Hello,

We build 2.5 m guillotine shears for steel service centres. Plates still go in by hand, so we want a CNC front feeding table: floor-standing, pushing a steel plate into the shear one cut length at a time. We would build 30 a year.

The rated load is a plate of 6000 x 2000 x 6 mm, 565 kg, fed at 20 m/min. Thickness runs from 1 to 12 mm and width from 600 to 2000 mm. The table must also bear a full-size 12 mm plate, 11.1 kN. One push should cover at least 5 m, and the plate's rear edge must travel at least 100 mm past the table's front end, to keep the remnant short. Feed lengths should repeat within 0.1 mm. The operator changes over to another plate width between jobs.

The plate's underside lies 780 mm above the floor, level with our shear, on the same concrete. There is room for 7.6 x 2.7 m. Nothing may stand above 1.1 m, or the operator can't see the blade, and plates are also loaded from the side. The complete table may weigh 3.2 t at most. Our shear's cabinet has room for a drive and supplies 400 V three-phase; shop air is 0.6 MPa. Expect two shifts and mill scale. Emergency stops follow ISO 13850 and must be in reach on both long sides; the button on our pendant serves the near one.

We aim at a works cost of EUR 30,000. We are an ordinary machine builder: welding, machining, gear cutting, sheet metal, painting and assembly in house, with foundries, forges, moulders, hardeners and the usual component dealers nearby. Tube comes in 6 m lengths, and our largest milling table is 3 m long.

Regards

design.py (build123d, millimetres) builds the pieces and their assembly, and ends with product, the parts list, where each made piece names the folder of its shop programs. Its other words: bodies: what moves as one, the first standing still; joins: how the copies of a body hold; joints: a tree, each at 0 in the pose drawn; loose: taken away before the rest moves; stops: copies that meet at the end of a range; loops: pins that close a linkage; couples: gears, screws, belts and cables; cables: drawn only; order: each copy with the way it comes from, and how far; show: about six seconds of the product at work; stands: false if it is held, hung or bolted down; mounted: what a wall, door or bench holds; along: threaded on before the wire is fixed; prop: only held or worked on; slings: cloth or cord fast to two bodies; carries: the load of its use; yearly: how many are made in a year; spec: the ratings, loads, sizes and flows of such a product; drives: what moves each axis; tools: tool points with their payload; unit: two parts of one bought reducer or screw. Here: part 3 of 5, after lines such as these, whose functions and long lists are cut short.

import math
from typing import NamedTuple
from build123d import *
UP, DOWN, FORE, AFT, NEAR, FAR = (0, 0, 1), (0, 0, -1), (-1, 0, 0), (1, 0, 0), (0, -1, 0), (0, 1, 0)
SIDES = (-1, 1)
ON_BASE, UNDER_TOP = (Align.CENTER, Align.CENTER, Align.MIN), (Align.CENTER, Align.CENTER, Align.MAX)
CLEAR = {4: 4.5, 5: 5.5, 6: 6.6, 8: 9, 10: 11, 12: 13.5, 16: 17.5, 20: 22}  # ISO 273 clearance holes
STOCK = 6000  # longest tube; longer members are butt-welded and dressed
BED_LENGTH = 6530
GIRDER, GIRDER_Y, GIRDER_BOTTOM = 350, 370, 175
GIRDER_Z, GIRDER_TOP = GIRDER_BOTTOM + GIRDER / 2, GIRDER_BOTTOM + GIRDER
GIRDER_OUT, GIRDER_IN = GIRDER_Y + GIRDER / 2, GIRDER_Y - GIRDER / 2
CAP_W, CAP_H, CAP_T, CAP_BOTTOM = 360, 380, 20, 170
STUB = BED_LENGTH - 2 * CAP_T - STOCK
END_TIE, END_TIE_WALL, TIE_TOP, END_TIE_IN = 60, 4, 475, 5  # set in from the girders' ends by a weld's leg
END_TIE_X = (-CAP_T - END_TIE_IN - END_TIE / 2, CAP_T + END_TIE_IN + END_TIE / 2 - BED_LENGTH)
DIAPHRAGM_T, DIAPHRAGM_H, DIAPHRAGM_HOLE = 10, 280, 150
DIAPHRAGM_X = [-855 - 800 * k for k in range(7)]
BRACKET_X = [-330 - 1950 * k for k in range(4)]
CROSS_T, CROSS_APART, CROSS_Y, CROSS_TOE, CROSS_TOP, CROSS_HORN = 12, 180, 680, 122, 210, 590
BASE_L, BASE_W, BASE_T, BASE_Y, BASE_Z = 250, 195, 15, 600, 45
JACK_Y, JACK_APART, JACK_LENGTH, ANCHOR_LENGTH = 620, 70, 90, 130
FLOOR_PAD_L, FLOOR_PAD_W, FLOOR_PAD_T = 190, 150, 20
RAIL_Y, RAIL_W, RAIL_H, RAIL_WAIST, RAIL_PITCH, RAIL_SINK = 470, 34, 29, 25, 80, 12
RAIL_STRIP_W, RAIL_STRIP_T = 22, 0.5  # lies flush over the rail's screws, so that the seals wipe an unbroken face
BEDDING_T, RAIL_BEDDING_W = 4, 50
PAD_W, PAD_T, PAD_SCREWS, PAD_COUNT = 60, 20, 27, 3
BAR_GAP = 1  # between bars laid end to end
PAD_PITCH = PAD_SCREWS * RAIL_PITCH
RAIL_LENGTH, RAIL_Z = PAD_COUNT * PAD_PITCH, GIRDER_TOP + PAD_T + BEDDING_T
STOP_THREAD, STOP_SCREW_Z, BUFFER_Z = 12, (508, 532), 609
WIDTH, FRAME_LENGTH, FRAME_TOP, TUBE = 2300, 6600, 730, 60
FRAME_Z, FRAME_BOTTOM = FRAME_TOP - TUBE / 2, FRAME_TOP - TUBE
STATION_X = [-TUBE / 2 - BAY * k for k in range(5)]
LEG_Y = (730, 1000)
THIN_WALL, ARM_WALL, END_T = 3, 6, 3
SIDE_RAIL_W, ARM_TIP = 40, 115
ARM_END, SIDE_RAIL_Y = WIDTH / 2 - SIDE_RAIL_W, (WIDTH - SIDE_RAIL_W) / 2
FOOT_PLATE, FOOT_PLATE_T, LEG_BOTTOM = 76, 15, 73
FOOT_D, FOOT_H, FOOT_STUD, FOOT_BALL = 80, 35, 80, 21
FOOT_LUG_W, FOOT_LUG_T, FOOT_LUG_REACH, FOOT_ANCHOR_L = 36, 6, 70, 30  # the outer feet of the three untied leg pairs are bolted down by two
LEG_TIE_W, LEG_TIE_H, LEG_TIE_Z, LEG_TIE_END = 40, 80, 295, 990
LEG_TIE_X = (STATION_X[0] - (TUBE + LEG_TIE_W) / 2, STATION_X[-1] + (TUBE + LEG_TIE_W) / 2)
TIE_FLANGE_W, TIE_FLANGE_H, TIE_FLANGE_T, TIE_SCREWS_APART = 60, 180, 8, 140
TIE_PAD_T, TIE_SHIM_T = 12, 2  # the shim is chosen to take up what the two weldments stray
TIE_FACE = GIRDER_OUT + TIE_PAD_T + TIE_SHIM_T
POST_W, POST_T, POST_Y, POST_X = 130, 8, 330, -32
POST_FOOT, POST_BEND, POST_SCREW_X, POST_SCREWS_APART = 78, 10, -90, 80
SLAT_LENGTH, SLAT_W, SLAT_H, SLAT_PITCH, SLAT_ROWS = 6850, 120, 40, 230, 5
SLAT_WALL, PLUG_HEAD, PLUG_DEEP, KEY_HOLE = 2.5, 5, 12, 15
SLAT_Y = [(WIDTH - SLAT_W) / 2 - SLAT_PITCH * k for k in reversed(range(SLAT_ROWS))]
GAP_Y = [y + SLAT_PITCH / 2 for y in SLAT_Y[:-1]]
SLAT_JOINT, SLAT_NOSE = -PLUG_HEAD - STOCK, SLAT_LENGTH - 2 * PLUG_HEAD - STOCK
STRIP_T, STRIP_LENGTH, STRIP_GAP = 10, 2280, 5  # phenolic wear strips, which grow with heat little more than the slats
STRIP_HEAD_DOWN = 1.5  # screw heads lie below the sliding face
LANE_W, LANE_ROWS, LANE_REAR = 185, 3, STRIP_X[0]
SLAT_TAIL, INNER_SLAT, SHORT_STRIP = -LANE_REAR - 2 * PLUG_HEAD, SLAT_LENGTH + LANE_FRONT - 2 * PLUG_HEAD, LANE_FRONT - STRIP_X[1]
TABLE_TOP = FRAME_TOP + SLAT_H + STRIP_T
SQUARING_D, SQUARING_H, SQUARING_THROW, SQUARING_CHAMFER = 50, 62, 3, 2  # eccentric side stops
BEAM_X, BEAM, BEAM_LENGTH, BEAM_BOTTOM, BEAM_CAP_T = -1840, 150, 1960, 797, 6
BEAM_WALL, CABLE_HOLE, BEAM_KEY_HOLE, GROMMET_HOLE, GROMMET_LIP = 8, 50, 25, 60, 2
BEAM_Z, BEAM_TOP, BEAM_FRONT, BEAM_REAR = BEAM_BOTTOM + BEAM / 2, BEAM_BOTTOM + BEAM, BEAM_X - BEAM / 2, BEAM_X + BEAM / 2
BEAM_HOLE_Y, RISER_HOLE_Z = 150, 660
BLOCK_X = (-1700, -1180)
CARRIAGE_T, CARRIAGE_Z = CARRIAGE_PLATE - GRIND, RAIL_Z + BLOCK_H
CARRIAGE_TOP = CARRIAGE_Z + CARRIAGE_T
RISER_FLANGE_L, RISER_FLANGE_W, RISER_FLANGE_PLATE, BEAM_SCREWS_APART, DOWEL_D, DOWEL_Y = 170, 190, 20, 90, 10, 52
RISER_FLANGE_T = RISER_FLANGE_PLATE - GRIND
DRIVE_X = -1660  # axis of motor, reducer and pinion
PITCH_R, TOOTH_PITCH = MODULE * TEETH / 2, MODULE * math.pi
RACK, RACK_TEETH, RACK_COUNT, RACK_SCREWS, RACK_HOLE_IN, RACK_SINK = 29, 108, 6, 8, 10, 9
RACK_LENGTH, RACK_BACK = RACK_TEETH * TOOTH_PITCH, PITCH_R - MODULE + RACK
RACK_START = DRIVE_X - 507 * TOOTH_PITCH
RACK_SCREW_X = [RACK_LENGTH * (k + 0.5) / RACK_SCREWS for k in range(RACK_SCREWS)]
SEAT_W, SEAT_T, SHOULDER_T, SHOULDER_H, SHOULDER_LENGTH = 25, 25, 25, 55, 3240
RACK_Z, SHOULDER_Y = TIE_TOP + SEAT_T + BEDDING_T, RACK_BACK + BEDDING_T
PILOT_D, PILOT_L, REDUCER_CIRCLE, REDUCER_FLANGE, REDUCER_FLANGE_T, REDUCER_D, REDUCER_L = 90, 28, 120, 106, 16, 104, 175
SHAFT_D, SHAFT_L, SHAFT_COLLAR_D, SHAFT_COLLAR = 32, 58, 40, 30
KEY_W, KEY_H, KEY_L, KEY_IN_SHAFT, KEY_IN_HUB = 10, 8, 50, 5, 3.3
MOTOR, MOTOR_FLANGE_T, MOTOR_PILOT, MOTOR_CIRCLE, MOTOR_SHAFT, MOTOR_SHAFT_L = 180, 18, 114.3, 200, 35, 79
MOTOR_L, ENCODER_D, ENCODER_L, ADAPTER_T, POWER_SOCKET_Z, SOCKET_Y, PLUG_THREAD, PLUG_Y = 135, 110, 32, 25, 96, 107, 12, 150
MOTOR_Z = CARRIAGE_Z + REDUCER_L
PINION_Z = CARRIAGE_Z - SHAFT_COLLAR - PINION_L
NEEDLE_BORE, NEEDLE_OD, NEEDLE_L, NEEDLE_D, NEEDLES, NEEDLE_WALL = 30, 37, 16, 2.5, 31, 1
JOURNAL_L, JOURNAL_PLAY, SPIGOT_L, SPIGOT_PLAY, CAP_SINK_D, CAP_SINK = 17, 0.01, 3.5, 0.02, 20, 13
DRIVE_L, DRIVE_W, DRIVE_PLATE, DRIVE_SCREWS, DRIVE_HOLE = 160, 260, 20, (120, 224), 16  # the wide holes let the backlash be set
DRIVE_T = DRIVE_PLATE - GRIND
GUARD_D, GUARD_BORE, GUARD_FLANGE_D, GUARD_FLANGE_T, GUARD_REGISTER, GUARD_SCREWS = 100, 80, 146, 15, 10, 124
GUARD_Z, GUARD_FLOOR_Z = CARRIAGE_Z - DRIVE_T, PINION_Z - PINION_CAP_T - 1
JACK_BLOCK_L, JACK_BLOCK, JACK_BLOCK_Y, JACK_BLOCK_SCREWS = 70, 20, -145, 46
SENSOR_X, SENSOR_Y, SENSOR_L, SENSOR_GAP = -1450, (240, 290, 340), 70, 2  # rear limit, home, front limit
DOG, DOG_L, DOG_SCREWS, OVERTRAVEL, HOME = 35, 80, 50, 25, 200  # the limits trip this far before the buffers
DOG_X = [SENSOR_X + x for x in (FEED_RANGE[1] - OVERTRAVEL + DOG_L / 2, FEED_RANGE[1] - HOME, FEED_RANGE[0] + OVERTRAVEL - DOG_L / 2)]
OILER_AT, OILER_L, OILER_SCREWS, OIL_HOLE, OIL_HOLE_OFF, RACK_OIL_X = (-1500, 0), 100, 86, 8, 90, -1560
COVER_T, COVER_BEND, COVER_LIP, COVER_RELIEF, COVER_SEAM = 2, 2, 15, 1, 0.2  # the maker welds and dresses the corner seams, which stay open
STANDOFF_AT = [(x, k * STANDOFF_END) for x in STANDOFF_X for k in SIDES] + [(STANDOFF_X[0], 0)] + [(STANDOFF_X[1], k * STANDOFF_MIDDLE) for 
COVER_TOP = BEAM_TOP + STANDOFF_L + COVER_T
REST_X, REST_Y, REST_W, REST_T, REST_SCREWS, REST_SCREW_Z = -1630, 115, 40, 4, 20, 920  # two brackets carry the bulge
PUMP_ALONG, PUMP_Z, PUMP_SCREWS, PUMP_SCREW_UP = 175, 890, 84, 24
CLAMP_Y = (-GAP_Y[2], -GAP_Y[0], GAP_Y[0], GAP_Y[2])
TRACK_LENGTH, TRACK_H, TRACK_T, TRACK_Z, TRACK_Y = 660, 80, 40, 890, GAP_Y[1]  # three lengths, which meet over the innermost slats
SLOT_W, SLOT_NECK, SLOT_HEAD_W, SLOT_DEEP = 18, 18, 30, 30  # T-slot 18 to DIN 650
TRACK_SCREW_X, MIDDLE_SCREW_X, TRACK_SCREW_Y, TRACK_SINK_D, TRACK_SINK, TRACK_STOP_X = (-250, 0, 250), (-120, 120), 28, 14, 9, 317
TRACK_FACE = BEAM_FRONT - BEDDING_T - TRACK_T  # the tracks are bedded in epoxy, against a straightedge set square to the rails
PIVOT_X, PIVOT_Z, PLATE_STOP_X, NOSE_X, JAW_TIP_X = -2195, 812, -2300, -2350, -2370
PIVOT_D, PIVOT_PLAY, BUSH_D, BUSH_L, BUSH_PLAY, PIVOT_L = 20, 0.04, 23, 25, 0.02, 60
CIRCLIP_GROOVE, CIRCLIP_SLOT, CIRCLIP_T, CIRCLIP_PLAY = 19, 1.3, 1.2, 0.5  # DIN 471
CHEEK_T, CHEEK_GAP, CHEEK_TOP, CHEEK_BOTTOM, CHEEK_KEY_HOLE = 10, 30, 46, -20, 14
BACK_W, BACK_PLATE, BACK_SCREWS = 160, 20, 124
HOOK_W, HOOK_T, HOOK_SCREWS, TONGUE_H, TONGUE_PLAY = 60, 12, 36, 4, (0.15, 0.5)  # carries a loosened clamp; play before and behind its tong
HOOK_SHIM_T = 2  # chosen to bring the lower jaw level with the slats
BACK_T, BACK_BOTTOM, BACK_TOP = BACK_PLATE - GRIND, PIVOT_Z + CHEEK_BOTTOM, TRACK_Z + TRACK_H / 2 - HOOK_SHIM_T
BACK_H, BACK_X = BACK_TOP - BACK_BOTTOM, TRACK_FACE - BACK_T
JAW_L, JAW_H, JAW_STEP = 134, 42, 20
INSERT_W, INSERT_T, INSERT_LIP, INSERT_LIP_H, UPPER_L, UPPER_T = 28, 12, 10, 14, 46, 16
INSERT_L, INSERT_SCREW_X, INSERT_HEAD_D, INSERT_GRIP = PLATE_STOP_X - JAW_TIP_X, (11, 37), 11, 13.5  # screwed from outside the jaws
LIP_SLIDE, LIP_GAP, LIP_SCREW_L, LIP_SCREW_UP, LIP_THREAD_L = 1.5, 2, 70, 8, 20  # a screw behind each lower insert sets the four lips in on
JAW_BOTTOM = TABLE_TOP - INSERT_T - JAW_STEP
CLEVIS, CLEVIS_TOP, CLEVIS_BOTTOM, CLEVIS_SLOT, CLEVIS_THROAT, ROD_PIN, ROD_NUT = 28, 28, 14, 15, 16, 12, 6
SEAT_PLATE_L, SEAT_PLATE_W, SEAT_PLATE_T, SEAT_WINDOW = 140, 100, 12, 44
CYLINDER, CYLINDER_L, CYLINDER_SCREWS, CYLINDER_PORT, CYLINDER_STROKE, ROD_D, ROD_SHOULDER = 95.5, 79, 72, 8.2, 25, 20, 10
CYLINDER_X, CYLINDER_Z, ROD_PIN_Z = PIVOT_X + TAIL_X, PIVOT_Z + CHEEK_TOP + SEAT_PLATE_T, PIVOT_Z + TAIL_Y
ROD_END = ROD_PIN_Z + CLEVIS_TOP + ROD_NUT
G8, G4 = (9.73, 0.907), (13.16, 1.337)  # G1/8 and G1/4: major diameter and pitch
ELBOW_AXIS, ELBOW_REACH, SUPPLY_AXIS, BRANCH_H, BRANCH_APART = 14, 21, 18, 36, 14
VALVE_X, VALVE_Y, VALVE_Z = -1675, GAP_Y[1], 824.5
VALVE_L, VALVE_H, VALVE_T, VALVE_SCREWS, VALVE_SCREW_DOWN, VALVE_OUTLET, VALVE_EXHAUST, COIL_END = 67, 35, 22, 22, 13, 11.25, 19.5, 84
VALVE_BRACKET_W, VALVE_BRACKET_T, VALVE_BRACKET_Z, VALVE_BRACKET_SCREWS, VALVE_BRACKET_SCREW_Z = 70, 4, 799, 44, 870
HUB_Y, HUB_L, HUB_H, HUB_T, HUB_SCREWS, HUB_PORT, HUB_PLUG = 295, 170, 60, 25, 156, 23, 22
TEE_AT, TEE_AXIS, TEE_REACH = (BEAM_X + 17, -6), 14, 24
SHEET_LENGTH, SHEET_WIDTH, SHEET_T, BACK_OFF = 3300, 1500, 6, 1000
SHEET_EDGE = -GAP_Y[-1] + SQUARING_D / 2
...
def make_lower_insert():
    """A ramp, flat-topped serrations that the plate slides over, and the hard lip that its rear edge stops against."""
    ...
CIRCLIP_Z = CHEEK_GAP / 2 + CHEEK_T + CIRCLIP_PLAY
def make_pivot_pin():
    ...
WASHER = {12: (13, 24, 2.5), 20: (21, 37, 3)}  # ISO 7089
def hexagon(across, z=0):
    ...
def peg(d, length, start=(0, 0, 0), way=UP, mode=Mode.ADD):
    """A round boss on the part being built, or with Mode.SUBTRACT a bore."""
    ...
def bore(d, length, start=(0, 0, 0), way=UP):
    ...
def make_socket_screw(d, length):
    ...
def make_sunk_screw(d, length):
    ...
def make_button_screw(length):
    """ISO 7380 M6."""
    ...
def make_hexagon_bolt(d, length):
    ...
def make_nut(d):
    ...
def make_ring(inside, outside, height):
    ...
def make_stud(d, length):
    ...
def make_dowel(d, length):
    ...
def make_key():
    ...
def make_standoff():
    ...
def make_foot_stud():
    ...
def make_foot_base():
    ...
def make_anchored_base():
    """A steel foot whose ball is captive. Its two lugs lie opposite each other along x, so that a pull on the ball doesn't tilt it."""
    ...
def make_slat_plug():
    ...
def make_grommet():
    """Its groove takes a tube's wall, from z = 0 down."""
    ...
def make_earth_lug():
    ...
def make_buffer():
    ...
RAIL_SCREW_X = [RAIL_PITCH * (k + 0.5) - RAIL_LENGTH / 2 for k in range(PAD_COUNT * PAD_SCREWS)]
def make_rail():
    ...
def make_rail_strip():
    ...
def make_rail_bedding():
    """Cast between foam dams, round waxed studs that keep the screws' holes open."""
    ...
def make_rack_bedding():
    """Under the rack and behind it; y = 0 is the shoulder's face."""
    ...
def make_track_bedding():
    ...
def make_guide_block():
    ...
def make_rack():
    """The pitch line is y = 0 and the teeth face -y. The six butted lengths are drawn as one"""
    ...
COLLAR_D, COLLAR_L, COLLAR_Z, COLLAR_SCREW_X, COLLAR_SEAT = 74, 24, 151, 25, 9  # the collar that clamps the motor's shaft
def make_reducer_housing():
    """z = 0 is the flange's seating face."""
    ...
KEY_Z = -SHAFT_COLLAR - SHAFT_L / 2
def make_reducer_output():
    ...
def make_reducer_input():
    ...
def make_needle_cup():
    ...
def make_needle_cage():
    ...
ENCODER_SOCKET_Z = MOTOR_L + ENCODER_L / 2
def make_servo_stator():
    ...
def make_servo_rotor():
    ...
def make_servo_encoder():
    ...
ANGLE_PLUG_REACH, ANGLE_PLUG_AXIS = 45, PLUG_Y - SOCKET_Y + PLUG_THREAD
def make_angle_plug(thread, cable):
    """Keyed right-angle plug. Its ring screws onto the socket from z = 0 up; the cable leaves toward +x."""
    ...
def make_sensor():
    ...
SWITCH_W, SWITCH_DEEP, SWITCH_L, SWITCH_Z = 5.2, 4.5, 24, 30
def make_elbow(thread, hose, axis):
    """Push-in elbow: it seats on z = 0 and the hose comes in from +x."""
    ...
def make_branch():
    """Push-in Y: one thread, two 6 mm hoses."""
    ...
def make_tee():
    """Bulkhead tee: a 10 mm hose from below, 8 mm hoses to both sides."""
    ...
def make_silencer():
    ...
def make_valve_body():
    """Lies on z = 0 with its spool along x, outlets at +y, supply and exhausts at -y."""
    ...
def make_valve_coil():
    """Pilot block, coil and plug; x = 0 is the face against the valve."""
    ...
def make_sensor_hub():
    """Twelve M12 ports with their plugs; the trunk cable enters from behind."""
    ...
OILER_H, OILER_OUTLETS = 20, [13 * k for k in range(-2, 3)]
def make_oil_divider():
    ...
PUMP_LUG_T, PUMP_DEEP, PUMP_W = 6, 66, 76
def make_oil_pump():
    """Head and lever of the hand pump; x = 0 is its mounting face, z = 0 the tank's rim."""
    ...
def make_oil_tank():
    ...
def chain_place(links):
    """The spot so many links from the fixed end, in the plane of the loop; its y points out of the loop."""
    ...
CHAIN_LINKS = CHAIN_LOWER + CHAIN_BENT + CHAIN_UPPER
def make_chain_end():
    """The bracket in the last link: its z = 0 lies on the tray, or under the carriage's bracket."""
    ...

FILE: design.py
def chain_side():
    """Outline of the side plates, with a notch at each pin where the links close up in the bend."""
    def spot(links, along, out):
        return (chain_place(links) * Pos(along, out)).position

    edge, corner = CHAIN_H / 2, (CHAIN_LOWER, CHAIN_LOWER + CHAIN_BENT)
    notches = [spot(k, along, deep - edge) for k in range(1, CHAIN_LINKS) for along, deep in ((4, 0), (0, 9), (-4, 0))]
    with BuildSketch() as side:
        with BuildLine():
            Polyline(spot(corner[0], 0, edge), spot(0, 0, edge), spot(0, 0, -edge), *notches, spot(CHAIN_LINKS, 0, -edge), spot(CHAIN_LINKS, 0, edge), spot(corner[1], 0, edge))
            ThreePointArc(spot(corner[1], 0, edge), spot(sum(corner) / 2, 0, edge), spot(corner[0], 0, edge))
        make_face()
        with Locations(*[chain_place(k) for k in range(1, CHAIN_LINKS)]):
            Circle(5, mode=Mode.SUBTRACT)
    return side.sketch


def make_cable_chain():
    """All links drawn as one piece"""
    side = chain_side()
    bars = [chain_place(k + 0.5) * Pos(0, way * (CHAIN_H - CHAIN_BAR - 4) / 2) for k in range(1, CHAIN_LINKS - 1, 2) for way in SIDES]
    with BuildPart() as part:
        with Locations(*bars):
            Box(20, CHAIN_BAR, CHAIN_W - 2 * CHAIN_SIDE)
        extrude([face.moved(Pos(0, 0, z)) for face in side.faces() for z in (-CHAIN_W / 2, CHAIN_W / 2 - CHAIN_SIDE)], amount=CHAIN_SIDE, dir=UP)
    return part.part


LID_SCREW_AT = grid(BOX_L - 16, BOX_H - 16)
# Glands for the two stop buttons, the pressure switch, the dump valve and the earth
SMALL_GLAND_AT = [(48, -BOX_H / 2, 30), (48, -BOX_H / 2, 60), (-BOX_L / 2, 24, 55), (-BOX_L / 2, 24, 25), (EARTH_OFF, -BOX_H / 2, 20)]
SMALL_GLAND_IN = (FAR, FAR, AFT, AFT, FAR)
SOCKET_AT, SOCKET_D, SOCKET_H, HOOD_H = (-5, -BOX_H / 2, 48), 40, 22, 55


def make_terminal_box():
    """Its back lies on z = 0; the socket for the controller's lead is underneath."""
    with BuildPart() as part:
        with BuildSketch():
            RectangleRounded(BOX_L, BOX_H, 8)
        extrude(amount=BOX_DEEP)
        with BuildSketch(Plane.XY.offset(BOX_WALL)):
            RectangleRounded(BOX_L - 2 * BOX_WALL, BOX_H - 2 * BOX_WALL, 4)
            with Locations(*LID_SCREW_AT):
                Circle(6, mode=Mode.SUBTRACT)
        extrude(amount=BOX_DEEP, mode=Mode.SUBTRACT)
        peg(SOCKET_D, SOCKET_H, SOCKET_AT, NEAR)
        with Locations(*[(x, y, BOX_DEEP) for x, y, _ in LID_SCREW_AT]):
            Hole(2, 12)
        for x, z in BOX_SCREW_AT:
            bore(CLEAR[6], BOX_WALL, (x - BOX_X, z - BOX_Z, 0))
        bore(SUPPLY_D + 0.2, SOCKET_H + BOX_WALL, Vector(SOCKET_AT) - Vector(0, SOCKET_H, 0), FAR)
        bore(20, BOX_WALL, SIGNAL_GLAND_AT, FORE)
        for place, way in zip(SMALL_GLAND_AT, SMALL_GLAND_IN):
            bore(12, BOX_WALL, place, way)
    return part.part


TERMINALS, TERMINAL_W, TERMINAL_H, TERMINAL_DEEP = 18, 6, 64, 60


def make_terminal_row():
    with BuildPart() as part:
        with Locations((0, 0, BOX_WALL)):
            Box(TERMINALS * TERMINAL_W + 16, 35, 7.5, align=ON_BASE)  # DIN rail 35
        with Locations((0, 0, BOX_WALL + 7.5)):
            with GridLocations(TERMINAL_W, 1, TERMINALS, 1):
                Box(TERMINAL_W - 0.6, TERMINAL_H, TERMINAL_DEEP, align=ON_BASE)
    return part.part


def make_box_lid():
    return plate(BOX_L, BOX_H, BOX_LID, 8, [Holes("plain", CLEAR[4], BOX_LID, DOWN, [(x, y, BOX_LID) for x, y, _ in LID_SCREW_AT])])


def make_supply_plug():
    """Its ring screws onto the socket, which stands on z = 0."""
    with BuildPart() as part:
        peg(SOCKET_D + 12, 25, (0, 0, SOCKET_H / 2))
        peg(SOCKET_D + 2, HOOD_H, (0, 0, SOCKET_H / 2))
        peg(30, 20, (0, 0, SOCKET_H / 2 + HOOD_H))
        bore(SOCKET_D, SOCKET_H)
        Hole(SUPPLY_D / 2 + 0.1)
    return part.part


def make_gland(thread, cable):
    with BuildPart() as part:
        extrude(hexagon(thread + 5), amount=5)
        peg(thread + 4, thread + 5)
        fillet(part.faces().sort_by(Axis.Z)[-1].edges(), 4)
        peg(thread, 8, way=DOWN)
        Hole(cable / 2 + 0.1)
    return part.part


FILTER_BODY, FILTER_PORT, FILTER_LUG_T, DUMP_COIL, DUMP_LEAD_UP = 52, 96, 3, 30, 40


def make_air_filter():
    """Shut-off valve, filter regulator and dump valve on their wall bracket: the wall is z = 0, y is up and the air flows toward +x."""
    with BuildPart() as part:
        with Locations((0, FILTER_SCREW_UP / 2 - 5, 0)):
            Box(FILTER_SCREWS + 20, FILTER_SCREW_UP + 30, FILTER_LUG_T, align=ON_BASE)
        Box(30, 30, FILTER_OFF, align=ON_BASE)
        with Locations((0, 0, FILTER_OFF)):
            Box(3 * FILTER_BODY, 44, FILTER_BODY)
        peg(30, 42, (-FILTER_BODY, 0, FILTER_OFF), FAR)  # the shut-off's knob, with a tab for a padlock
        with Locations((-FILTER_BODY, 49, FILTER_OFF)):
            Box(8, 14, 40)
        bore(7, 8, (-FILTER_BODY - 4, 49, FILTER_OFF + 12), AFT)
        with Locations((FILTER_BODY, 37, FILTER_OFF)):
            Box(DUMP_COIL, DUMP_COIL, DUMP_COIL)
        bore(4.2, 8, (FILTER_BODY + DUMP_COIL / 2, DUMP_LEAD_UP, FILTER_OFF), FORE)
        for k in SIDES:
            peg(18, 55, (k * FILTER_BODY, 0, FILTER_OFF), NEAR)  # the two valves' exhaust silencers
        peg(36, 68, (0, 0, FILTER_OFF), FAR)  # knob
        peg(44, 115, (0, 0, FILTER_OFF), NEAR)  # bowl
        peg(10, 130, (0, 0, FILTER_OFF), NEAR)  # drain
        peg(40, 45, (0, 0, FILTER_OFF))  # gauge with pressure switch
        peg(18, 2 * FILTER_PORT, (-FILTER_PORT, 0, FILTER_OFF), AFT)
        bore(10.2, 2 * FILTER_PORT, (-FILTER_PORT, 0, FILTER_OFF), AFT)
        for k in SIDES:
            bore(CLEAR[6], FILTER_LUG_T, (k * FILTER_SCREWS / 2, FILTER_SCREW_UP, 0))
    return part.part


BUTTON_BOX, BUTTON_BASE_H, BUTTON_H, BUTTON_WALL = 68, 27, 53, 2.5


def make_button_base():
    with BuildPart() as part:
        with BuildSketch():
            RectangleRounded(BUTTON_BOX, BUTTON_BOX, 5)
        extrude(amount=BUTTON_BASE_H)
        offset(amount=-BUTTON_WALL, openings=part.faces().sort_by(Axis.Z)[-1])
        Box(30, 36, BUTTON_BASE_H, align=ON_BASE)  # contact blocks
        with GridLocations(*BUTTON_SCREWS, 2, 2):
            Hole(CLEAR[4] / 2)
        bore(12, BUTTON_WALL, (BUTTON_BOX / 2, 0, BUTTON_BASE_H / 2), FORE)
    return part.part


def make_button_lid():
    with BuildPart() as part:
        with BuildSketch(Plane.XY.offset(BUTTON_BASE_H)):
            RectangleRounded(BUTTON_BOX, BUTTON_BOX, 5)
        extrude(amount=BUTTON_H - BUTTON_BASE_H)
        offset(amount=-BUTTON_WALL, openings=part.faces().sort_by(Axis.Z)[0])
        peg(29.5, 11, (0, 0, BUTTON_H))
        Hole(9.05)
    return part.part


def make_button_head():
    with BuildPart() as part:
        peg(40, 19, (0, 0, BUTTON_H + 20))
        fillet(part.faces().sort_by(Axis.Z)[-1].edges(), 9)
        peg(18, 30, (0, 0, BUTTON_H - 10))
    return part.part


def make_sheet():
    return bar(SHEET_WIDTH, SHEET_T, SHEET_LENGTH)


# ================================================================ Where each copy stands
# The screws of the drive, the guides and the clamps are set with thread locker.
# Three kinds have under one diameter of thread in a tube's wall, and are tightened to half of what would strip it:
#   strip screws to 3 N m, roller screws to 18 N m, squaring screws to 28 N m.
# Feet and jack screws run in 15 mm plate, and have a lock nut each. The stop screws are class 12.9, and the upper one sees 43 kN.
SOCKET_SCREWS = {
    "Rail screw": (8, 30), "Rack screw": (8, 35), "Stop screw": (STOP_THREAD, 50), "Tray screw": (6, 12), "Roller screw": (8, 110), "Chain screw": (6, 10),
    "Box screw": (6, 12), "Lid screw": (4, 20), "Filter screw": (6, 10), "Frame screw": (10, 20), "Slat screw": (6, 12), "Button screw": (4, 8),
    "Block screw": (10, 40), "Drive screw": (12, 45), "Reducer screw": (8, 50), "Jack block screw": (8, 40), "Backlash screw": (8, 35),
    "Pinion screw": (12, 35), "Collar screw": (8, 25), "Tow screw": (6, 10), "Motor screw": (12, 40), "Divider screw": (6, 30), "Bracket screw": (6, 12), "Beam screw": (16, 25),
    "Track screw": (8, 45), "Track stop": (8, 12), "Valve screw": (4, 30), "Hub screw": (6, 35), "Pump screw": (6, 16), "Duct screw": (6, 12), "Hook screw": (6, 25),
    "Clamp screw": (16, 45), "Cylinder screw": (8, 90), "Insert screw": (6, 20), "Post screw": (6, 16), "Earth screw": (6, 10), "Guard screw": (6, 25),
}
SUNK_SCREWS = {"Dog screw": (6, 45), "Strip screw": (5, 16), "Squaring screw": (10, 70)}
DOWEL_L, ROD_STUD_L, COVER_SCREW_L = 30, 35, 10
STUD_SHORT = 0.5  # a stud's tip stops this short of the far face


def upright(places, z, way=UP):
    return [at((p[0], p[1], z), way) for p in places]


def on_near_flank(places, out):
    return [at((x, -GIRDER_OUT - out, z), NEAR, AFT) for x, z in places]


def on_beam_rear(places, out):
    return [at((BEAM_REAR + out, y, z), AFT, FAR) for y, z in places]


def end_plate(x, thickness, side, y, z):
    """A plate square to the table from x to x + thickness, its own x pointing outward on this side."""
    return at((x if side > 0 else x + thickness, side * y, z), (side, 0, 0), (0, side, 0))


def inside(frames, *places):
    return [frame * place for frame in frames for place in places]


BRACKETS = [at((x, side * JACK_Y, 0), UP, (side, 0, 0)) for x in BRACKET_X for side in SIDES]
LEG_AT = [(x, side * y) for x in STATION_X for side in SIDES for y in LEG_Y]
ANCHORED_AT = [(x, side * LEG_Y[1]) for x in STATION_X[1:-1] for side in SIDES]
FREE_AT = [p for p in LEG_AT if p not in ANCHORED_AT]
ANCHORED_FEET = [at((x, y, FOOT_H), UP, (0, -y, 0)) for x, y in ANCHORED_AT]
LANE_ROW_Y, WHOLE_ROW_Y = [sorted(side * y for side in SIDES for y in rows) for rows in (SLAT_Y[:LANE_ROWS], SLAT_Y[LANE_ROWS:])]
SLAT_Z = FRAME_TOP + SLAT_H / 2
STRIPS = [(x, y, length) for row, across in ((WHOLE_ROW, WHOLE_ROW_Y), (LANE_ROW, LANE_ROW_Y)) for x, length in row for y in across]
SLAT_ENDS = [  # the open ends that take a plug
    ("Slat", -PLUG_HEAD, AFT, WHOLE_ROW_Y), ("Slat nose", SLAT_FRONT, FORE, WHOLE_ROW_Y), ("Slat tail", -PLUG_HEAD, AFT, LANE_ROW_Y),
    ("Slat tail", SLAT_TAIL_X, FORE, LANE_ROW_Y), ("Inner slat", SLAT_FRONT + INNER_SLAT, AFT, LANE_ROW_Y), ("Inner slat", SLAT_FRONT, FORE, LANE_ROW_Y),
]
BED_MIDDLE, RAIL_START = -BED_LENGTH / 2, -(BED_LENGTH + RAIL_LENGTH) / 2
RACK_X = [RACK_START + RACK_LENGTH * k for k in range(RACK_COUNT)]
STOPS = [at((x, side * RAIL_Y, STOP_Z), way, (0, way[0], 0)) for x, way in ((0, AFT), (-BED_LENGTH, FORE)) for side in SIDES]
BOX, FILTER = on_near_flank([(BOX_X, BOX_Z), (FILTER_X, FILTER_Z)], 0)
BUTTONS = [at((x, WIDTH / 2 + BUTTON_PLATE_T, BUTTON_Z), FAR, FORE) for x in BUTTON_X]
EARTHS = on_near_flank(EARTH_AT, 0) + [BOND]
REDUCER, SERVO = Pos(DRIVE_X, 0, CARRIAGE_Z), Pos(DRIVE_X, 0, MOTOR_Z)
COLLAR = REDUCER * Rot(0, 0, -90)  # the key for the collar's screw goes in along the table's open middle gap
TIE_PADS = [at((x, side * GIRDER_OUT, LEG_TIE_Z), (0, side, 0), AFT) for x in LEG_TIE_X for side in SIDES]
TRACKS = [at((BEAM_FRONT - BEDDING_T, side * TRACK_Y, TRACK_Z), FORE, NEAR) for side in SIDES]
NEEDLE_BEARING = Pos(DRIVE_X, 0, GUARD_FLOOR_Z - NEEDLE_L / 2)
VALVES = on_beam_rear([(side * VALVE_Y, VALVE_Z) for side in SIDES], VALVE_REACH)
HUB = on_beam_rear([(HUB_Y, BEAM_Z)], 0)[0]
CLAMPS = [Pos(0, y, 0) for y in CLAMP_Y]
CYLINDERS = inside(CLAMPS, Pos(CYLINDER_X, 0, CYLINDER_Z))
PIVOTS = inside(CLAMPS, at((PIVOT_X, 0, PIVOT_Z), NEAR, AFT))
HOOKS = inside(CLAMPS, Pos(BACK_X, 0, BACK_TOP + HOOK_SHIM_T))
LOWER_SEAT, UPPER_SEAT = Pos(JAW_TIP_X, 0, JAW_BOTTOM + JAW_STEP), at((NOSE_X, 0, PIVOT_Z + LEVER_SOLE), DOWN, AFT)

BED = {
    "Near girder": [Pos(girder_start(-1, STOCK))],
    "Far girder": [Pos(girder_start(1, STOCK))],
    "Near girder stub": [Pos(girder_start(-1, STUB))],
    "Far girder stub": [Pos(girder_start(1, STUB))],
    "Girder cap": [end_plate(x, CAP_T, side, GIRDER_Y, CAP_Z) for x in (-CAP_T, -BED_LENGTH) for side in SIDES],
    "End tie": [at((x, -GIRDER_IN, TIE_TOP - END_TIE / 2), UP, FAR) for x in END_TIE_X],
    "Diaphragm": [end_plate(x - DIAPHRAGM_T / 2, DIAPHRAGM_T, 1, 0, TIE_TOP - DIAPHRAGM_H / 2) for x in DIAPHRAGM_X],
    "Cross plate": [end_plate(x + (k * CROSS_APART - CROSS_T) / 2, CROSS_T, 1, 0, 0) for x in BRACKET_X for k in SIDES],
    "Base plate": inside(BRACKETS, Pos(0, BASE_Y - JACK_Y, BASE_Z)),
    "Rail pad": [Pos(RAIL_START + PAD_PITCH * k + BAR_GAP / 2, side * RAIL_Y, GIRDER_TOP) for side in SIDES for k in range(PAD_COUNT)],
    "Rack seat": [Pos(x - SEAT_LENGTH / 2, SHOULDER_Y - SEAT_W / 2, TIE_TOP) for x in RACK_X[1::2]],
    "Tie pad": TIE_PADS,
    "Rack shoulder": [Pos(x, SHOULDER_Y + SHOULDER_T / 2, TIE_TOP) for x in (BED_MIDDLE - BAR_GAP / 2 - SHOULDER_LENGTH, BED_MIDDLE + BAR_GAP / 2)],
}
BED_FITTINGS = {
    "Floor pad": BRACKETS,
    "Anchor stud": inside(BRACKETS, Pos(-JACK_APART / 2, 0, ANCHOR_LENGTH)),
    "Anchor washer": inside(BRACKETS, Pos(-JACK_APART / 2, 0, BASE_Z + BASE_T)),
    "Anchor nut": inside(BRACKETS, Pos(-JACK_APART / 2, 0, BASE_Z + BASE_T + WASHER[20][2])),
    "Jack screw": inside(BRACKETS, Pos(JACK_APART / 2, 0, FLOOR_PAD_T + JACK_LENGTH)),
    "Jack nut": inside(BRACKETS, Pos(JACK_APART / 2, 0, BASE_Z + BASE_T)),
    "Rail bedding": [Pos(RAIL_START, side * RAIL_Y, RAIL_Z - BEDDING_T) for side in SIDES],
    "Rail": [Pos(BED_MIDDLE, side * RAIL_Y, RAIL_Z) for side in SIDES],
    "Rail strip": [Pos(RAIL_START, side * RAIL_Y, RAIL_Z + RAIL_H - RAIL_STRIP_T) for side in SIDES],
    "Rail screw": [Pos(BED_MIDDLE + x, side * RAIL_Y, RAIL_Z + RAIL_H - RAIL_SINK) for side in SIDES for x in RAIL_SCREW_X],
    "Rack bedding": [Pos(RACK_START, SHOULDER_Y, RACK_Z - BEDDING_T)],
    "Rack": [Pos(RACK_START, PITCH_R, RACK_Z)],
    "Rack screw": [Pos(start + x, RACK_BACK - RACK_HOLE_IN, RACK_Z + RACK - RACK_SINK) for start in RACK_X for x in RACK_SCREW_X],
    "End stop": STOPS,
    "Stop screw": inside(STOPS, *[Pos(p) for p in STOP_HOLES[0].places]),
    "Buffer": inside(STOPS, at((0, BUFFER_Z - STOP_Z, 0), DOWN)),
    "Switch dog": [Pos(x - DOG_L / 2, y, GIRDER_TOP) for x, y in zip(DOG_X, SENSOR_Y)],
    "Dog screw": upright(DOG_SCREW_AT, GIRDER_TOP + DOG),
    "Chain tray": [Pos(x + TRAY_LENGTH / 2, -GIRDER_OUT, TRAY_TOP) for x in TRAY_X],
    "Tray screw": on_near_flank(TRAY_SCREW_AT, TRAY_T),
    "Roller axle": on_near_flank([(x, ROLLER_Z) for x in ROLLER_X], 0),
    "Chain roller": on_near_flank([(x, ROLLER_Z) for x in ROLLER_X], (AXLE_L - ROLLER_L) / 2),
    "Roller screw": on_near_flank([(x, ROLLER_Z) for x in ROLLER_X], AXLE_L + AXLE_HEAD),
    "Cable chain": [at((CHAIN_BEND_X, CHAIN_Y, CHAIN_Z), NEAR, AFT)],
    "Fixed chain end": [Pos(CHAIN_FIXED_X, CHAIN_Y, TRAY_TOP)],
    "Chain screw": [at((CHAIN_FIXED_X, CHAIN_Y + k * CHAIN_SCREWS / 2, TRAY_TOP - TRAY_T), DOWN) for k in SIDES],
    "Terminal box": [BOX],
    "Terminal row": [BOX],
    "Box screw": on_near_flank(BOX_SCREW_AT, BOX_WALL),
    "Box lid": [BOX * Pos(0, 0, BOX_DEEP)],
    "Lid screw": [BOX * Pos(x, y, BOX_DEEP + BOX_LID) for x, y, _ in LID_SCREW_AT],
    "Supply plug": [BOX * at(SOCKET_AT, NEAR, AFT)],
    "Signal gland": [BOX * at(SIGNAL_GLAND_AT, AFT)],
    "Small gland": [BOX * at(place, -Vector(way)) for place, way in zip(SMALL_GLAND_AT, SMALL_GLAND_IN)] + inside(BUTTONS, at((BUTTON_BOX / 2, 0, BUTTON_BASE_H / 2), AFT)),
    "Air filter": [FILTER],
    "Filter screw": on_near_flank(FILTER_SCREW_AT, FILTER_LUG_T),
}
TABLE_FRAME = {
    "Side rail": [Pos(-END_T - STOCK, side * SIDE_RAIL_Y, FRAME_Z) for side in SIDES],
    "Side rail nose": [Pos(END_T - FRAME_LENGTH, side * SIDE_RAIL_Y, FRAME_Z) for side in SIDES],
    "Side rail cap": [end_plate(x, END_T, side, SIDE_RAIL_Y, FRAME_Z) for x in (-END_T, -FRAME_LENGTH) for side in SIDES],
    "Rear bearer": [at((STATION_X[0], -ARM_END, FRAME_Z), UP, FAR)],
    "Arm": [at((x, side * ARM_TIP, FRAME_Z), UP, (0, side, 0)) for x in STATION_X[1:] for side in SIDES],
    "Arm cap": [at((x, side * ARM_TIP, FRAME_Z), (0, -side, 0), AFT) for x in STATION_X[1:] for side in SIDES],
    "Spine": [Pos(x + TUBE / 2, side * SLAT_Y[2], FRAME_Z) for x in STATION_X[1:] for side in SIDES],
    "Leg": [at((x, y, LEG_BOTTOM), AFT, UP) for x, y in LEG_AT],
    "Foot plate": upright(LEG_AT, LEG_BOTTOM - FOOT_PLATE_T),
    "Leg tie": [at((x, side * (TIE_FACE + TIE_FLANGE_T), LEG_TIE_Z), UP, (0, side, 0)) for x in LEG_TIE_X for side in SIDES],
    "Leg tie cap": [at((x, side * LEG_TIE_END, LEG_TIE_Z), (0, side, 0), AFT) for x in LEG_TIE_X for side in SIDES],
    "Tie flange": inside(TIE_PADS, Pos(0, 0, TIE_PAD_T + TIE_SHIM_T)),
    "Post": [at((POST_X, side * POST_Y, POST_Z), UP, FAR) for side in SIDES],
    "Button plate": inside(BUTTONS, Pos(0, 0, -BUTTON_PLATE_T)),
}
TABLE_FITTINGS = {
    "Foot stud": upright(FREE_AT, FOOT_H),
    "Foot base": upright(FREE_AT, FOOT_H),
    "Anchored stud": ANCHORED_FEET,
    "Anchored base": ANCHORED_FEET,
    "Foot anchor": inside(ANCHORED_FEET, *[Pos(k * FOOT_LUG_REACH, 0, FOOT_ANCHOR_L - FOOT_H) for k in SIDES]),
    "Lug nut": inside(ANCHORED_FEET, *[Pos(k * FOOT_LUG_REACH, 0, FOOT_LUG_T - FOOT_H) for k in SIDES]),
    "Foot nut": upright(FREE_AT + ANCHORED_AT, LEG_BOTTOM - FOOT_PLATE_T, DOWN),
    "Tie shim": inside(TIE_PADS, Pos(0, 0, TIE_PAD_T)),
    "Frame screw": inside(TIE_PADS, *[Pos(x, y, z + TIE_SHIM_T + TIE_FLANGE_T) for x, y, z in TIE_PAD_HOLES[0].places]),
    "Post shim": [at((POST_SCREW_X, side * POST_Y, GIRDER_TOP), UP, FAR) for side in SIDES],
    "Post screw": upright([(x, side * y) for side in SIDES for x, y in POST_SCREW_AT], POST_Z + POST_T),
    "Slat": [Pos(SLAT_JOINT, y, SLAT_Z) for y in WHOLE_ROW_Y],
    "Slat nose": [Pos(SLAT_FRONT, y, SLAT_Z) for y in WHOLE_ROW_Y],
    "Inner slat": [Pos(SLAT_FRONT, y, SLAT_Z) for y in LANE_ROW_Y],
    "Slat tail": [Pos(SLAT_TAIL_X, y, SLAT_Z) for y in LANE_ROW_Y],
    "Slat plug": [at((x, y, SLAT_Z), way, FAR) for _, x, way, across in SLAT_ENDS for y in across],
    "Slat screw": [Pos(x, y, FRAME_TOP + SLAT_WALL) for y in WHOLE_ROW_Y + LANE_ROW_Y for x in STATION_X],
    "Wear strip": [Pos(x, y, FRAME_TOP + SLAT_H) for x, y, length in STRIPS if length == STRIP_LENGTH],
    "Short strip": [Pos(x, y, FRAME_TOP + SLAT_H) for x, y, length in STRIPS if length == SHORT_STRIP],
    "Strip screw": [Pos(front + x, y, TABLE_TOP - STRIP_HEAD_DOWN) for front, y, length in STRIPS for x in strip_screws(length)],
    "Squaring pin": [Pos(x - SQUARING_THROW, -GAP_Y[-1], FRAME_TOP) for x in STATION_X[2:]],
    "Squaring screw": [Pos(x, -GAP_Y[-1], FRAME_TOP + SQUARING_H) for x in STATION_X[2:]],
    "Stop button base": BUTTONS,
    "Stop button lid": BUTTONS,
    "Stop button head": BUTTONS,
    "Button screw": inside(BUTTONS, *[Pos(x, y, BUTTON_WALL) for x, y in BUTTON_SCREW_AT]),
}
CARRIAGE = {
    "Guide block": [at((x, side * RAIL_Y, RAIL_Z), UP, way) for x, way in zip(BLOCK_X, (AFT, FORE)) for side in SIDES],
    "Carriage plate": [REDUCER],
    "Block screw": upright(BLOCK_SCREW_AT, CARRIAGE_TOP),
    "Riser": [at((BEAM_X, 0, CARRIAGE_TOP), AFT, UP)],
    "Riser flange": [Pos(BEAM_X, 0, BEAM_BOTTOM - RISER_FLANGE_T)],
    "Drive plate": [REDUCER * Pos(0, 0, -DRIVE_T)],
    "Drive washer": upright(DRIVE_SCREW_AT, CARRIAGE_TOP),
    "Drive screw": upright(DRIVE_SCREW_AT, CARRIAGE_TOP + WASHER[12][2]),
    "Jack block": [Pos(DRIVE_X - JACK_BLOCK_L / 2, JACK_BLOCK_Y, CARRIAGE_Z - JACK_BLOCK)],
    "Jack block screw": upright(JACK_BLOCK_SCREW_AT, CARRIAGE_TOP),
    "Backlash screw": [at((DRIVE_X, -DRIVE_W / 2 - SOCKET_SCREWS["Backlash screw"][1], CARRIAGE_Z - JACK_BLOCK / 2), NEAR)],
    "Backlash nut": [at((DRIVE_X, JACK_BLOCK_Y - JACK_BLOCK / 2, CARRIAGE_Z - JACK_BLOCK / 2), NEAR, AFT)],
    "Reducer housing": [COLLAR],
    "Reducer screw": upright(square_on(REDUCER_CIRCLE, 0, (DRIVE_X, 0)), CARRIAGE_Z + REDUCER_FLANGE_T),
    "Pinion guard": [Pos(DRIVE_X, 0, GUARD_Z)],
    "Needle cup": [NEEDLE_BEARING],
    "Guard screw": upright(GUARD_SCREW_AT, GUARD_Z - GUARD_FLANGE_T, DOWN),
    "Servo stator": [SERVO],
    "Servo encoder": [SERVO * Rot(0, 0, 180)],
    "Motor screw": inside([SERVO], *[Pos(p) for p in square_on(MOTOR_CIRCLE, MOTOR_FLANGE_T)]),
    "Power plug": [SERVO * at((0, ANGLE_PLUG_AXIS - PLUG_Y, POWER_SOCKET_Z), NEAR, FORE)],
    "Encoder plug": [SERVO * at((0, PLUG_Y - ANGLE_PLUG_AXIS, ENCODER_SOCKET_Z), FAR, FORE)],
    "Proximity switch": [Pos(SENSOR_X, y, GIRDER_TOP + DOG + SENSOR_GAP) for y in SENSOR_Y],
    "Switch nut": [Pos(SENSOR_X, y, CARRIAGE_TOP) for y in SENSOR_Y],
    "Oil divider": [Pos(*OILER_AT, CARRIAGE_TOP)],
    "Divider screw": upright(OILER_SCREW_AT, CARRIAGE_TOP + OILER_H),
    "Cable duct": DUCTS,
    "Duct screw": upright(DUCT_SCREW_AT, CARRIAGE_TOP + DUCT_T),
    "Chain bracket": [Pos(CHAIN_MOVING_X, 0, 0)],
    "Moving chain end": [at((CHAIN_MOVING_X, CHAIN_Y, CHAIN_TOP), DOWN, FORE)],
    "Tow screw": [Pos(CHAIN_MOVING_X, CHAIN_Y + k * CHAIN_SCREWS / 2, CHAIN_TOP + TOW_T) for k in SIDES],
    "Bracket screw": upright(TOW_SCREW_AT, CARRIAGE_TOP + TOW_T) + on_beam_rear(VALVE_BRACKET_SCREW_AT, VALVE_BRACKET_T) + on_beam_rear(REST_SCREW_AT, REST_T),
    "Beam": [at((BEAM_X, -BEAM_LENGTH / 2, BEAM_Z), UP, FAR)],
    "Beam cap": [at((BEAM_X, side * BEAM_LENGTH / 2, BEAM_Z), (0, side, 0), AFT) for side in SIDES],
    "Grommet": [at((BEAM_X, side * BEAM / 2, RISER_HOLE_Z), (0, side, 0)) for side in SIDES] + on_beam_rear([(side * BEAM_HOLE_Y, BEAM_Z) for side in SIDES], 0),
    "Beam dowel": [Pos(BEAM_X, k * DOWEL_Y, BEAM_BOTTOM - RISER_FLANGE_T) for k in SIDES],
    "Beam screw": upright(BEAM_SCREW_AT, BEAM_BOTTOM + BEAM_WALL),
    "Track bedding": [at((BEAM_FRONT, 0, TRACK_Z), FORE, NEAR)],
    "Clamp track": TRACKS,
    "Middle track": [at((BEAM_FRONT - BEDDING_T, 0, TRACK_Z), FORE, NEAR)],
    "Track screw": [at((TRACK_FACE + TRACK_SINK, y, z), FORE) for y, z in TRACK_SCREW_AT],
    "Track stop": [TRACKS[0] * Pos(TRACK_STOP_HOLES.places[1]), TRACKS[-1] * Pos(TRACK_STOP_HOLES.places[0])],
    "Valve bracket": [at((BEAM_REAR, side * VALVE_Y, 0), UP, NEAR) for side in SIDES],
    "Valve body": VALVES,
    "Valve coil": inside(VALVES, *[at((k * VALVE_L / 2, 0, VALVE_T / 2), (0, 0, k), (k, 0, 0)) for k in SIDES]),
    "Valve screw": inside(VALVES, *[Pos(k * VALVE_SCREWS / 2, -VALVE_SCREW_DOWN, VALVE_T) for k in SIDES]),
    "Silencer": inside(VALVES, *[at((k * VALVE_EXHAUST, -VALVE_H / 2, VALVE_T / 2), NEAR, UP) for k in SIDES]),
    "Supply elbow": inside(VALVES, at((0, -VALVE_H / 2, VALVE_T / 2), NEAR, DOWN)),
    "Air branch": inside(VALVES, *[at((k * VALVE_OUTLET, VALVE_H / 2, VALVE_T / 2), FAR, UP) for k in SIDES]),
    "Air tee": [Pos(*TEE_AT, BEAM_TOP)],
    "Sensor hub": [HUB],
    "Hub screw": on_beam_rear(HUB_SCREW_AT, HUB_T),
    "Standoff": upright(STANDOFF_AT, BEAM_TOP),
    "Cover rest": [at((BEAM_REAR, side * REST_Y, 0), UP, NEAR) for side in SIDES],
    "Cover": [Pos(0, 0, COVER_TOP)],
    "Cover screw": upright(COVER_SCREW_AT, COVER_TOP),
    "Oil pump": [PUMP_PLACE],
    "Oil tank": [PUMP_PLACE],
    "Pump screw": [PUMP_PLACE * at((PUMP_LUG_T, k * PUMP_SCREWS / 2, PUMP_SCREW_UP), AFT) for k in SIDES],
    "Pump nut": [PUMP_PLACE * at((-COVER_T, k * PUMP_SCREWS / 2, PUMP_SCREW_UP), FORE) for k in SIDES],
}
PINION = {
    "Reducer output": [REDUCER],
    "Key": [REDUCER * at((SHAFT_D / 2 - KEY_IN_SHAFT, 0, KEY_Z), AFT, UP)],
    "Pinion": [Pos(DRIVE_X, 0, PINION_Z)],
    "Pinion cap": [at((DRIVE_X, 0, PINION_Z), DOWN)],
    "Pinion screw": [at((DRIVE_X, 0, PINION_Z - JOURNAL_END + CAP_SINK), DOWN)],
    "Needle cage": [NEEDLE_BEARING],
}
ROTOR = {"Servo rotor": [SERVO], "Reducer input": [COLLAR], "Collar screw": [COLLAR * at((COLLAR_SCREW_X, COLLAR_SEAT, COLLAR_Z), FAR)]}
CLAMP_BODY = {
    "Cheek": inside(PIVOTS, Pos(0, 0, CHEEK_GAP / 2), Pos(0, 0, -CHEEK_GAP / 2 - CHEEK_T)),
    "Lower jaw": inside(CLAMPS, Pos(JAW_TIP_X, 0, JAW_BOTTOM)),
    "Cylinder seat": inside(CYLINDERS, Pos(0, 0, -SEAT_PLATE_T)),
    "Back plate": inside(CLAMPS, at((TRACK_FACE, 0, BACK_Z), FORE, NEAR)),
    "Hook shim": inside(HOOKS, Pos(0, 0, -HOOK_SHIM_T)),
    "Clamp hook": HOOKS,
    "Hook screw": inside(HOOKS, *[Pos(p) for p in hook_holes(HOOK_T).places]),
    "Slot bar": inside(CLAMPS, at((TRACK_FACE + SLOT_NECK, 0, TRACK_Z), FORE, NEAR)),
    "Clamp screw": inside(CLAMPS, *[at((BACK_X, k * BACK_SCREWS / 2, TRACK_Z), FORE) for k in SIDES]),
    "Lower insert": inside(CLAMPS, LOWER_SEAT),
    "Lip screw": inside(CLAMPS, at((PLATE_STOP_X + INSERT_LIP + LIP_SCREW_L, 0, JAW_BOTTOM + LIP_SCREW_Z), AFT, FAR)),
    "Lip nut": inside(CLAMPS, at((JAW_TIP_X + JAW_L, 0, JAW_BOTTOM + LIP_SCREW_Z), AFT, FAR)),
    "Pivot pin": PIVOTS,
    "Circlip": inside(PIVOTS, *[at((0, 0, k * (CIRCLIP_Z + (CIRCLIP_SLOT - CIRCLIP_T) / 2)), (0, 0, k), AFT) for k in SIDES]),
    "Cylinder body": CYLINDERS,
    "Cylinder screw": inside(CYLINDERS, *[Pos(p) for p in grid(CYLINDER_SCREWS, CYLINDER_SCREWS, CYLINDER_L)]),
    "Cylinder elbow": inside(CYLINDERS, at((CYLINDER / 2, 0, CYLINDER_L - CYLINDER_PORT), AFT, NEAR), at((CYLINDER / 2, 0, CYLINDER_PORT), AFT, FAR)),
    "Jaw switch": inside(CYLINDERS, Pos(0, (CYLINDER - SWITCH_DEEP) / 2, SWITCH_Z)),
}
CLAMP_ROD = {
    "Cylinder rod": inside(CLAMPS, Pos(CYLINDER_X, 0, ROD_END)),
    "Rod nut": inside(CLAMPS, Pos(CYLINDER_X, 0, ROD_END - ROD_NUT)),
    "Rod stud": inside(CLAMPS, Pos(CYLINDER_X, 0, ROD_PIN_Z + CLEVIS_THROAT + STUD_SHORT + ROD_STUD_L)),
    "Rod clevis": inside(CLAMPS, Pos(CYLINDER_X, 0, ROD_PIN_Z)),
    "Rod pin": inside(CLAMPS, at((CYLINDER_X, CLEVIS / 2, ROD_PIN_Z), NEAR)),
}
CLAMP_LEVER = {"Jaw lever": PIVOTS, "Pivot bush": inside(PIVOTS, Pos(0, 0, -BUSH_L / 2)), "Upper insert": inside(CLAMPS, UPPER_SEAT)}
PLACES = {
    **BED, **BED_FITTINGS, **TABLE_FRAME, **TABLE_FITTINGS, **CARRIAGE, **PINION, **ROTOR, **CLAMP_BODY, **CLAMP_ROD, **CLAMP_LEVER,
    "Insert screw": inside(CLAMPS, *[seat * at((x, 0, -INSERT_GRIP), DOWN) for seat, along in ((LOWER_SEAT, LOWER_SCREW_X), (UPPER_SEAT, INSERT_SCREW_X)) for x in along]),
    "Earth washer": EARTHS,
    "Earth lug": inside(EARTHS, Pos(0, 0, EARTH_WASHER_T)),
    "Earth screw": inside(EARTHS, Pos(0, 0, EARTH_WASHER_T + LUG_T)),
    "Steel plate": [Pos(PLATE_STOP_X - SHEET_LENGTH, SHEET_EDGE + SHEET_WIDTH / 2, TABLE_TOP)],
}


def copies(name, piece):
    return [place * piece for place in PLACES[name]]

def screws(name):
    return copies(name, make_socket_screw(*SOCKET_SCREWS[name]) if name in SOCKET_SCREWS else make_sunk_screw(*SUNK_SCREWS[name]))


if __name__ == "__main__":
    assembly = Compound(children=[
        *copies("Near girder", make_near_girder()),  # Near girder
        *copies("Far girder", make_far_girder()),  # Far girder
        *copies("Near girder stub", make_near_girder_stub()),  # Near girder stub
        *copies("Far girder stub", make_far_girder_stub()),  # Far girder stub
        *copies("Girder cap", make_girder_cap()),  # Girder cap
        *copies("End tie", make_end_tie()),  # End tie
        *copies("Diaphragm", make_diaphragm()),  # Diaphragm
        *copies("Cross plate", make_cross_plate()),  # Cross plate
        *copies("Base plate", make_base_plate()),  # Base plate
        *copies("Rail pad", make_rail_pad()),  # Rail pad
        *copies("Rack seat", make_rack_seat()),  # Rack seat
        *copies("Tie pad", make_tie_pad()),  # Tie pad
        *copies("Rack shoulder", make_rack_shoulder()),  # Rack shoulder
        *copies("Floor pad", make_floor_pad()),  # Floor pad
        *copies("Anchor stud", make_stud(20, ANCHOR_LENGTH)),  # Anchor stud
        *copies("Anchor washer", make_ring(*WASHER[20])),  # Anchor washer
        *copies("Anchor nut", make_nut(20)),  # Anchor nut
        *copies("Jack screw", make_hexagon_bolt(24, JACK_LENGTH)),  # Jack screw
        *copies("Jack nut", make_nut(24)),  # Jack nut
        *copies("Rail bedding", make_rail_bedding()),  # Rail bedding
        *copies("Rail", make_rail()),  # Rail
        *screws("Rail screw"),  # Rail screw
        *copies("Rail strip", make_rail_strip()),  # Rail strip
        *copies("Rack bedding", make_rack_bedding()),  # Rack bedding
        *copies("Rack", make_rack()),  # Rack
        *screws("Rack screw"),  # Rack screw
        *copies("End stop", make_end_stop()),  # End stop
        *screws("Stop screw"),  # Stop screw
        *copies("Buffer", make_buffer()),  # Buffer
        *copies("Switch dog", make_switch_dog()),  # Switch dog
        *screws("Dog screw"),  # Dog screw
        *copies("Chain tray", make_chain_tray()),  # Chain tray
        *screws("Tray screw"),  # Tray screw
        *copies("Roller axle", make_roller_axle()),  # Roller axle
        *copies("Chain roller", make_chain_roller()),  # Chain roller
        *screws("Roller screw"),  # Roller screw
        *copies("Cable chain", make_cable_chain()),  # Cable chain
        *copies("Fixed chain end", make_chain_end()),  # Fixed chain end
        *screws("Chain screw"),  # Chain screw
        *copies("Terminal box", make_terminal_box()),  # Terminal box
        *copies("Terminal row", make_terminal_row()),  # Terminal row
        *screws("Box screw"),  # Box screw
        *copies("Box lid", make_box_lid()),  # Box lid
        *screws("Lid screw"),  # Lid screw
        *copies("Supply plug", make_supply_plug()),  # Supply plug
        *copies("Signal gland", make_gland(20, SIGNAL_D)),  # Signal gland
        *copies("Small gland", make_gland(12, HOSE_D)),  # Small gland
        *copies("Earth washer", make_ring(6.4, 11, EARTH_WASHER_T)),  # Earth washer
        *copies("Earth lug", make_earth_lug()),  # Earth lug
        *screws("Earth screw"),  # Earth screw
        *copies("Air filter", make_air_filter()),  # Air filter
        *screws("Filter screw"),  # Filter screw
        *copies("Side rail", make_side_rail()),  # Side rail
        *copies("Side rail nose", make_side_rail_nose()),  # Side rail nose
        *copies("Side rail cap", make_side_rail_cap()),  # Side rail cap
        *copies("Rear bearer", make_rear_bearer()),  # Rear bearer
        *copies("Arm", make_arm()),  # Arm
        *copies("Arm cap", make_arm_cap()),  # Arm cap
        *copies("Spine", make_spine()),  # Spine
        *copies("Leg", make_leg()),  # Leg
        *copies("Foot plate", make_foot_plate()),  # Foot plate
        *copies("Leg tie", make_leg_tie()),  # Leg tie
        *copies("Leg tie cap", make_leg_tie_cap()),  # Leg tie cap
        *copies("Tie flange", make_tie_flange()),  # Tie flange
        *copies("Post", make_post()),  # Post
        *copies("Button plate", make_button_plate()),  # Button plate
        *copies("Foot stud", make_foot_stud()),  # Foot stud
        *copies("Foot base", make_foot_base()),  # Foot base
        *copies("Anchored stud", make_foot_stud()),  # Anchored stud
        *copies("Anchored base", make_anchored_base()),  # Anchored base
        *copies("Foot anchor", make_stud(10, FOOT_ANCHOR_L)),  # Foot anchor
        *copies("Lug nut", make_nut(10)),  # Lug nut
        *copies("Foot nut", make_nut(16)),  # Foot nut
        *copies("Tie shim", make_tie_shim()),  # Tie shim
        *screws("Frame screw"),  # Frame screw
        *copies("Post shim", make_post_shim()),  # Post shim
        *screws("Post screw"),  # Post screw
        *copies("Slat", make_slat()),  # Slat
        *copies("Slat nose", make_slat_nose()),  # Slat nose
        *copies("Inner slat", make_inner_slat()),  # Inner slat
        *copies("Slat tail", make_slat_tail()),  # Slat tail
        *copies("Slat plug", make_slat_plug()),  # Slat plug
        *screws("Slat screw"),  # Slat screw
        *copies("Wear strip", make_wear_strip()),  # Wear strip
        *copies("Short strip", make_short_strip()),  # Short strip
        *screws("Strip screw"),  # Strip screw
        *copies("Squaring pin", make_squaring_pin()),  # Squaring pin
        *screws("Squaring screw"),  # Squaring screw
        *copies("Stop button base", make_button_base()),  # Stop button base
        *copies("Stop button lid", make_button_lid()),  # Stop button lid
        *copies("Stop button head", make_button_head()),  # Stop button head
        *screws("Button screw"),  # Button screw
        *copies("Guide block", make_guide_block()),  # Guide block
        *copies("Carriage plate", make_carriage_plate()),  # Carriage plate
        *screws("Block screw"),  # Block screw
        *copies("Riser", make_riser()),  # Riser
        *copies("Riser flange", make_riser_flange()),  # Riser flange
        *copies("Drive plate", make_drive_plate()),  # Drive plate
        *copies("Drive washer", make_ring(*WASHER[12])),  # Drive washer
        *screws("Drive screw"),  # Drive screw
        *copies("Jack block", make_jack_block()),  # Jack block
        *screws("Jack block screw"),  # Jack block screw
        *screws("Backlash screw"),  # Backlash screw
        *copies("Backlash nut", make_nut(8)),  # Backlash nut
        *copies("Reducer housing", make_reducer_housing()),  # Reducer housing
        *screws("Reducer screw"),  # Reducer screw
        *copies("Pinion guard", make_pinion_guard()),  # Pinion guard
        *copies("Needle cup", make_needle_cup()),  # Needle cup
        *screws("Guard screw"),  # Guard screw
        *copies("Servo stator", make_servo_stator()),  # Servo stator
        *copies("Servo encoder", make_servo_encoder()),  # Servo encoder
        *screws("Motor screw"),  # Motor screw
        *copies("Power plug", make_angle_plug(28, POWER_D)),  # Power plug
        *copies("Encoder plug", make_angle_plug(16, ENCODER_CABLE_D)),  # Encoder plug
        *copies("Proximity switch", make_sensor()),  # Proximity switch
        *copies("Switch nut", make_nut(12)),  # Switch nut
        *copies("Oil divider", make_oil_divider()),  # Oil divider
        *screws("Divider screw"),  # Divider screw
        *copies("Cable duct", make_cable_duct()),  # Cable duct
        *screws("Duct screw"),  # Duct screw
        *copies("Chain bracket", make_chain_bracket()),  # Chain bracket
        *copies("Moving chain end", make_chain_end()),  # Moving chain end
        *screws("Tow screw"),  # Tow screw
        *screws("Bracket screw"),  # Bracket screw
        *copies("Beam", make_beam()),  # Beam
        *copies("Beam cap", make_beam_cap()),  # Beam cap
        *copies("Grommet", make_grommet()),  # Grommet
        *copies("Beam dowel", make_dowel(DOWEL_D, DOWEL_L)),  # Beam dowel
        *screws("Beam screw"),  # Beam screw
        *copies("Track bedding", make_track_bedding()),  # Track bedding
        *copies("Clamp track", make_clamp_track()),  # Clamp track
        *copies("Middle track", make_middle_track()),  # Middle track
        *screws("Track screw"),  # Track screw
        *screws("Track stop"),  # Track stop
        *copies("Valve bracket", make_valve_bracket()),  # Valve bracket
        *copies("Valve body", make_valve_body()),  # Valve body
        *copies("Valve coil", make_valve_coil()),  # Valve coil
        *screws("Valve screw"),  # Valve screw
        *copies("Silencer", make_silencer()),  # Silencer
        *copies("Supply elbow", make_elbow(G4, FEED_HOSE_D, SUPPLY_AXIS)),  # Supply elbow
        *copies("Air branch", make_branch()),  # Air branch
        *copies("Air tee", make_tee()),  # Air tee
        *copies("Sensor hub", make_sensor_hub()),  # Sensor hub
        *screws("Hub screw"),  # Hub screw
        *copies("Standoff", make_standoff()),  # Standoff
        *copies("Cover rest", make_cover_rest()),  # Cover rest
        *copies("Cover", make_cover()),  # Cover
        *copies("Cover screw", make_button_screw(COVER_SCREW_L)),  # Cover screw
        *copies("Oil pump", make_oil_pump()),  # Oil pump
        *copies("Oil tank", make_oil_tank()),  # Oil tank
        *screws("Pump screw"),  # Pump screw
        *copies("Pump nut", make_nut(6)),  # Pump nut
        *copies("Reducer output", make_reducer_output()),  # Reducer output
        *copies("Key", make_key()),  # Key
        *copies("Pinion", make_pinion()),  # Pinion
        *copies("Pinion cap", make_pinion_cap()),  # Pinion cap
        *screws("Pinion screw"),  # Pinion screw
        *copies("Needle cage", make_needle_cage()),  # Needle cage
        *copies("Servo rotor", make_servo_rotor()),  # Servo rotor
        *copies("Reducer input", make_reducer_input()),  # Reducer input
        *screws("Collar screw"),  # Collar screw
        *copies("Cheek", make_cheek()),  # Cheek
        *copies("Lower jaw", make_lower_jaw()),  # Lower jaw
        *copies("Cylinder seat", make_cylinder_seat()),  # Cylinder seat
        *copies("Back plate", make_back_plate()),  # Back plate
        *copies("Hook shim", make_hook_shim()),  # Hook shim
        *copies("Clamp hook", make_clamp_hook()),  # Clamp hook
        *screws("Hook screw"),  # Hook screw
        *copies("Slot bar", make_slot_bar()),  # Slot bar
        *screws("Clamp screw"),  # Clamp screw
        *copies("Lower insert", make_lower_insert()),  # Lower insert
        *copies("Lip screw", make_hexagon_bolt(8, LIP_SCREW_L)),  # Lip screw
        *copies("Lip nut", make_nut(8)),  # Lip nut
        *copies("Pivot pin", make_pivot_pin()),  # Pivot pin
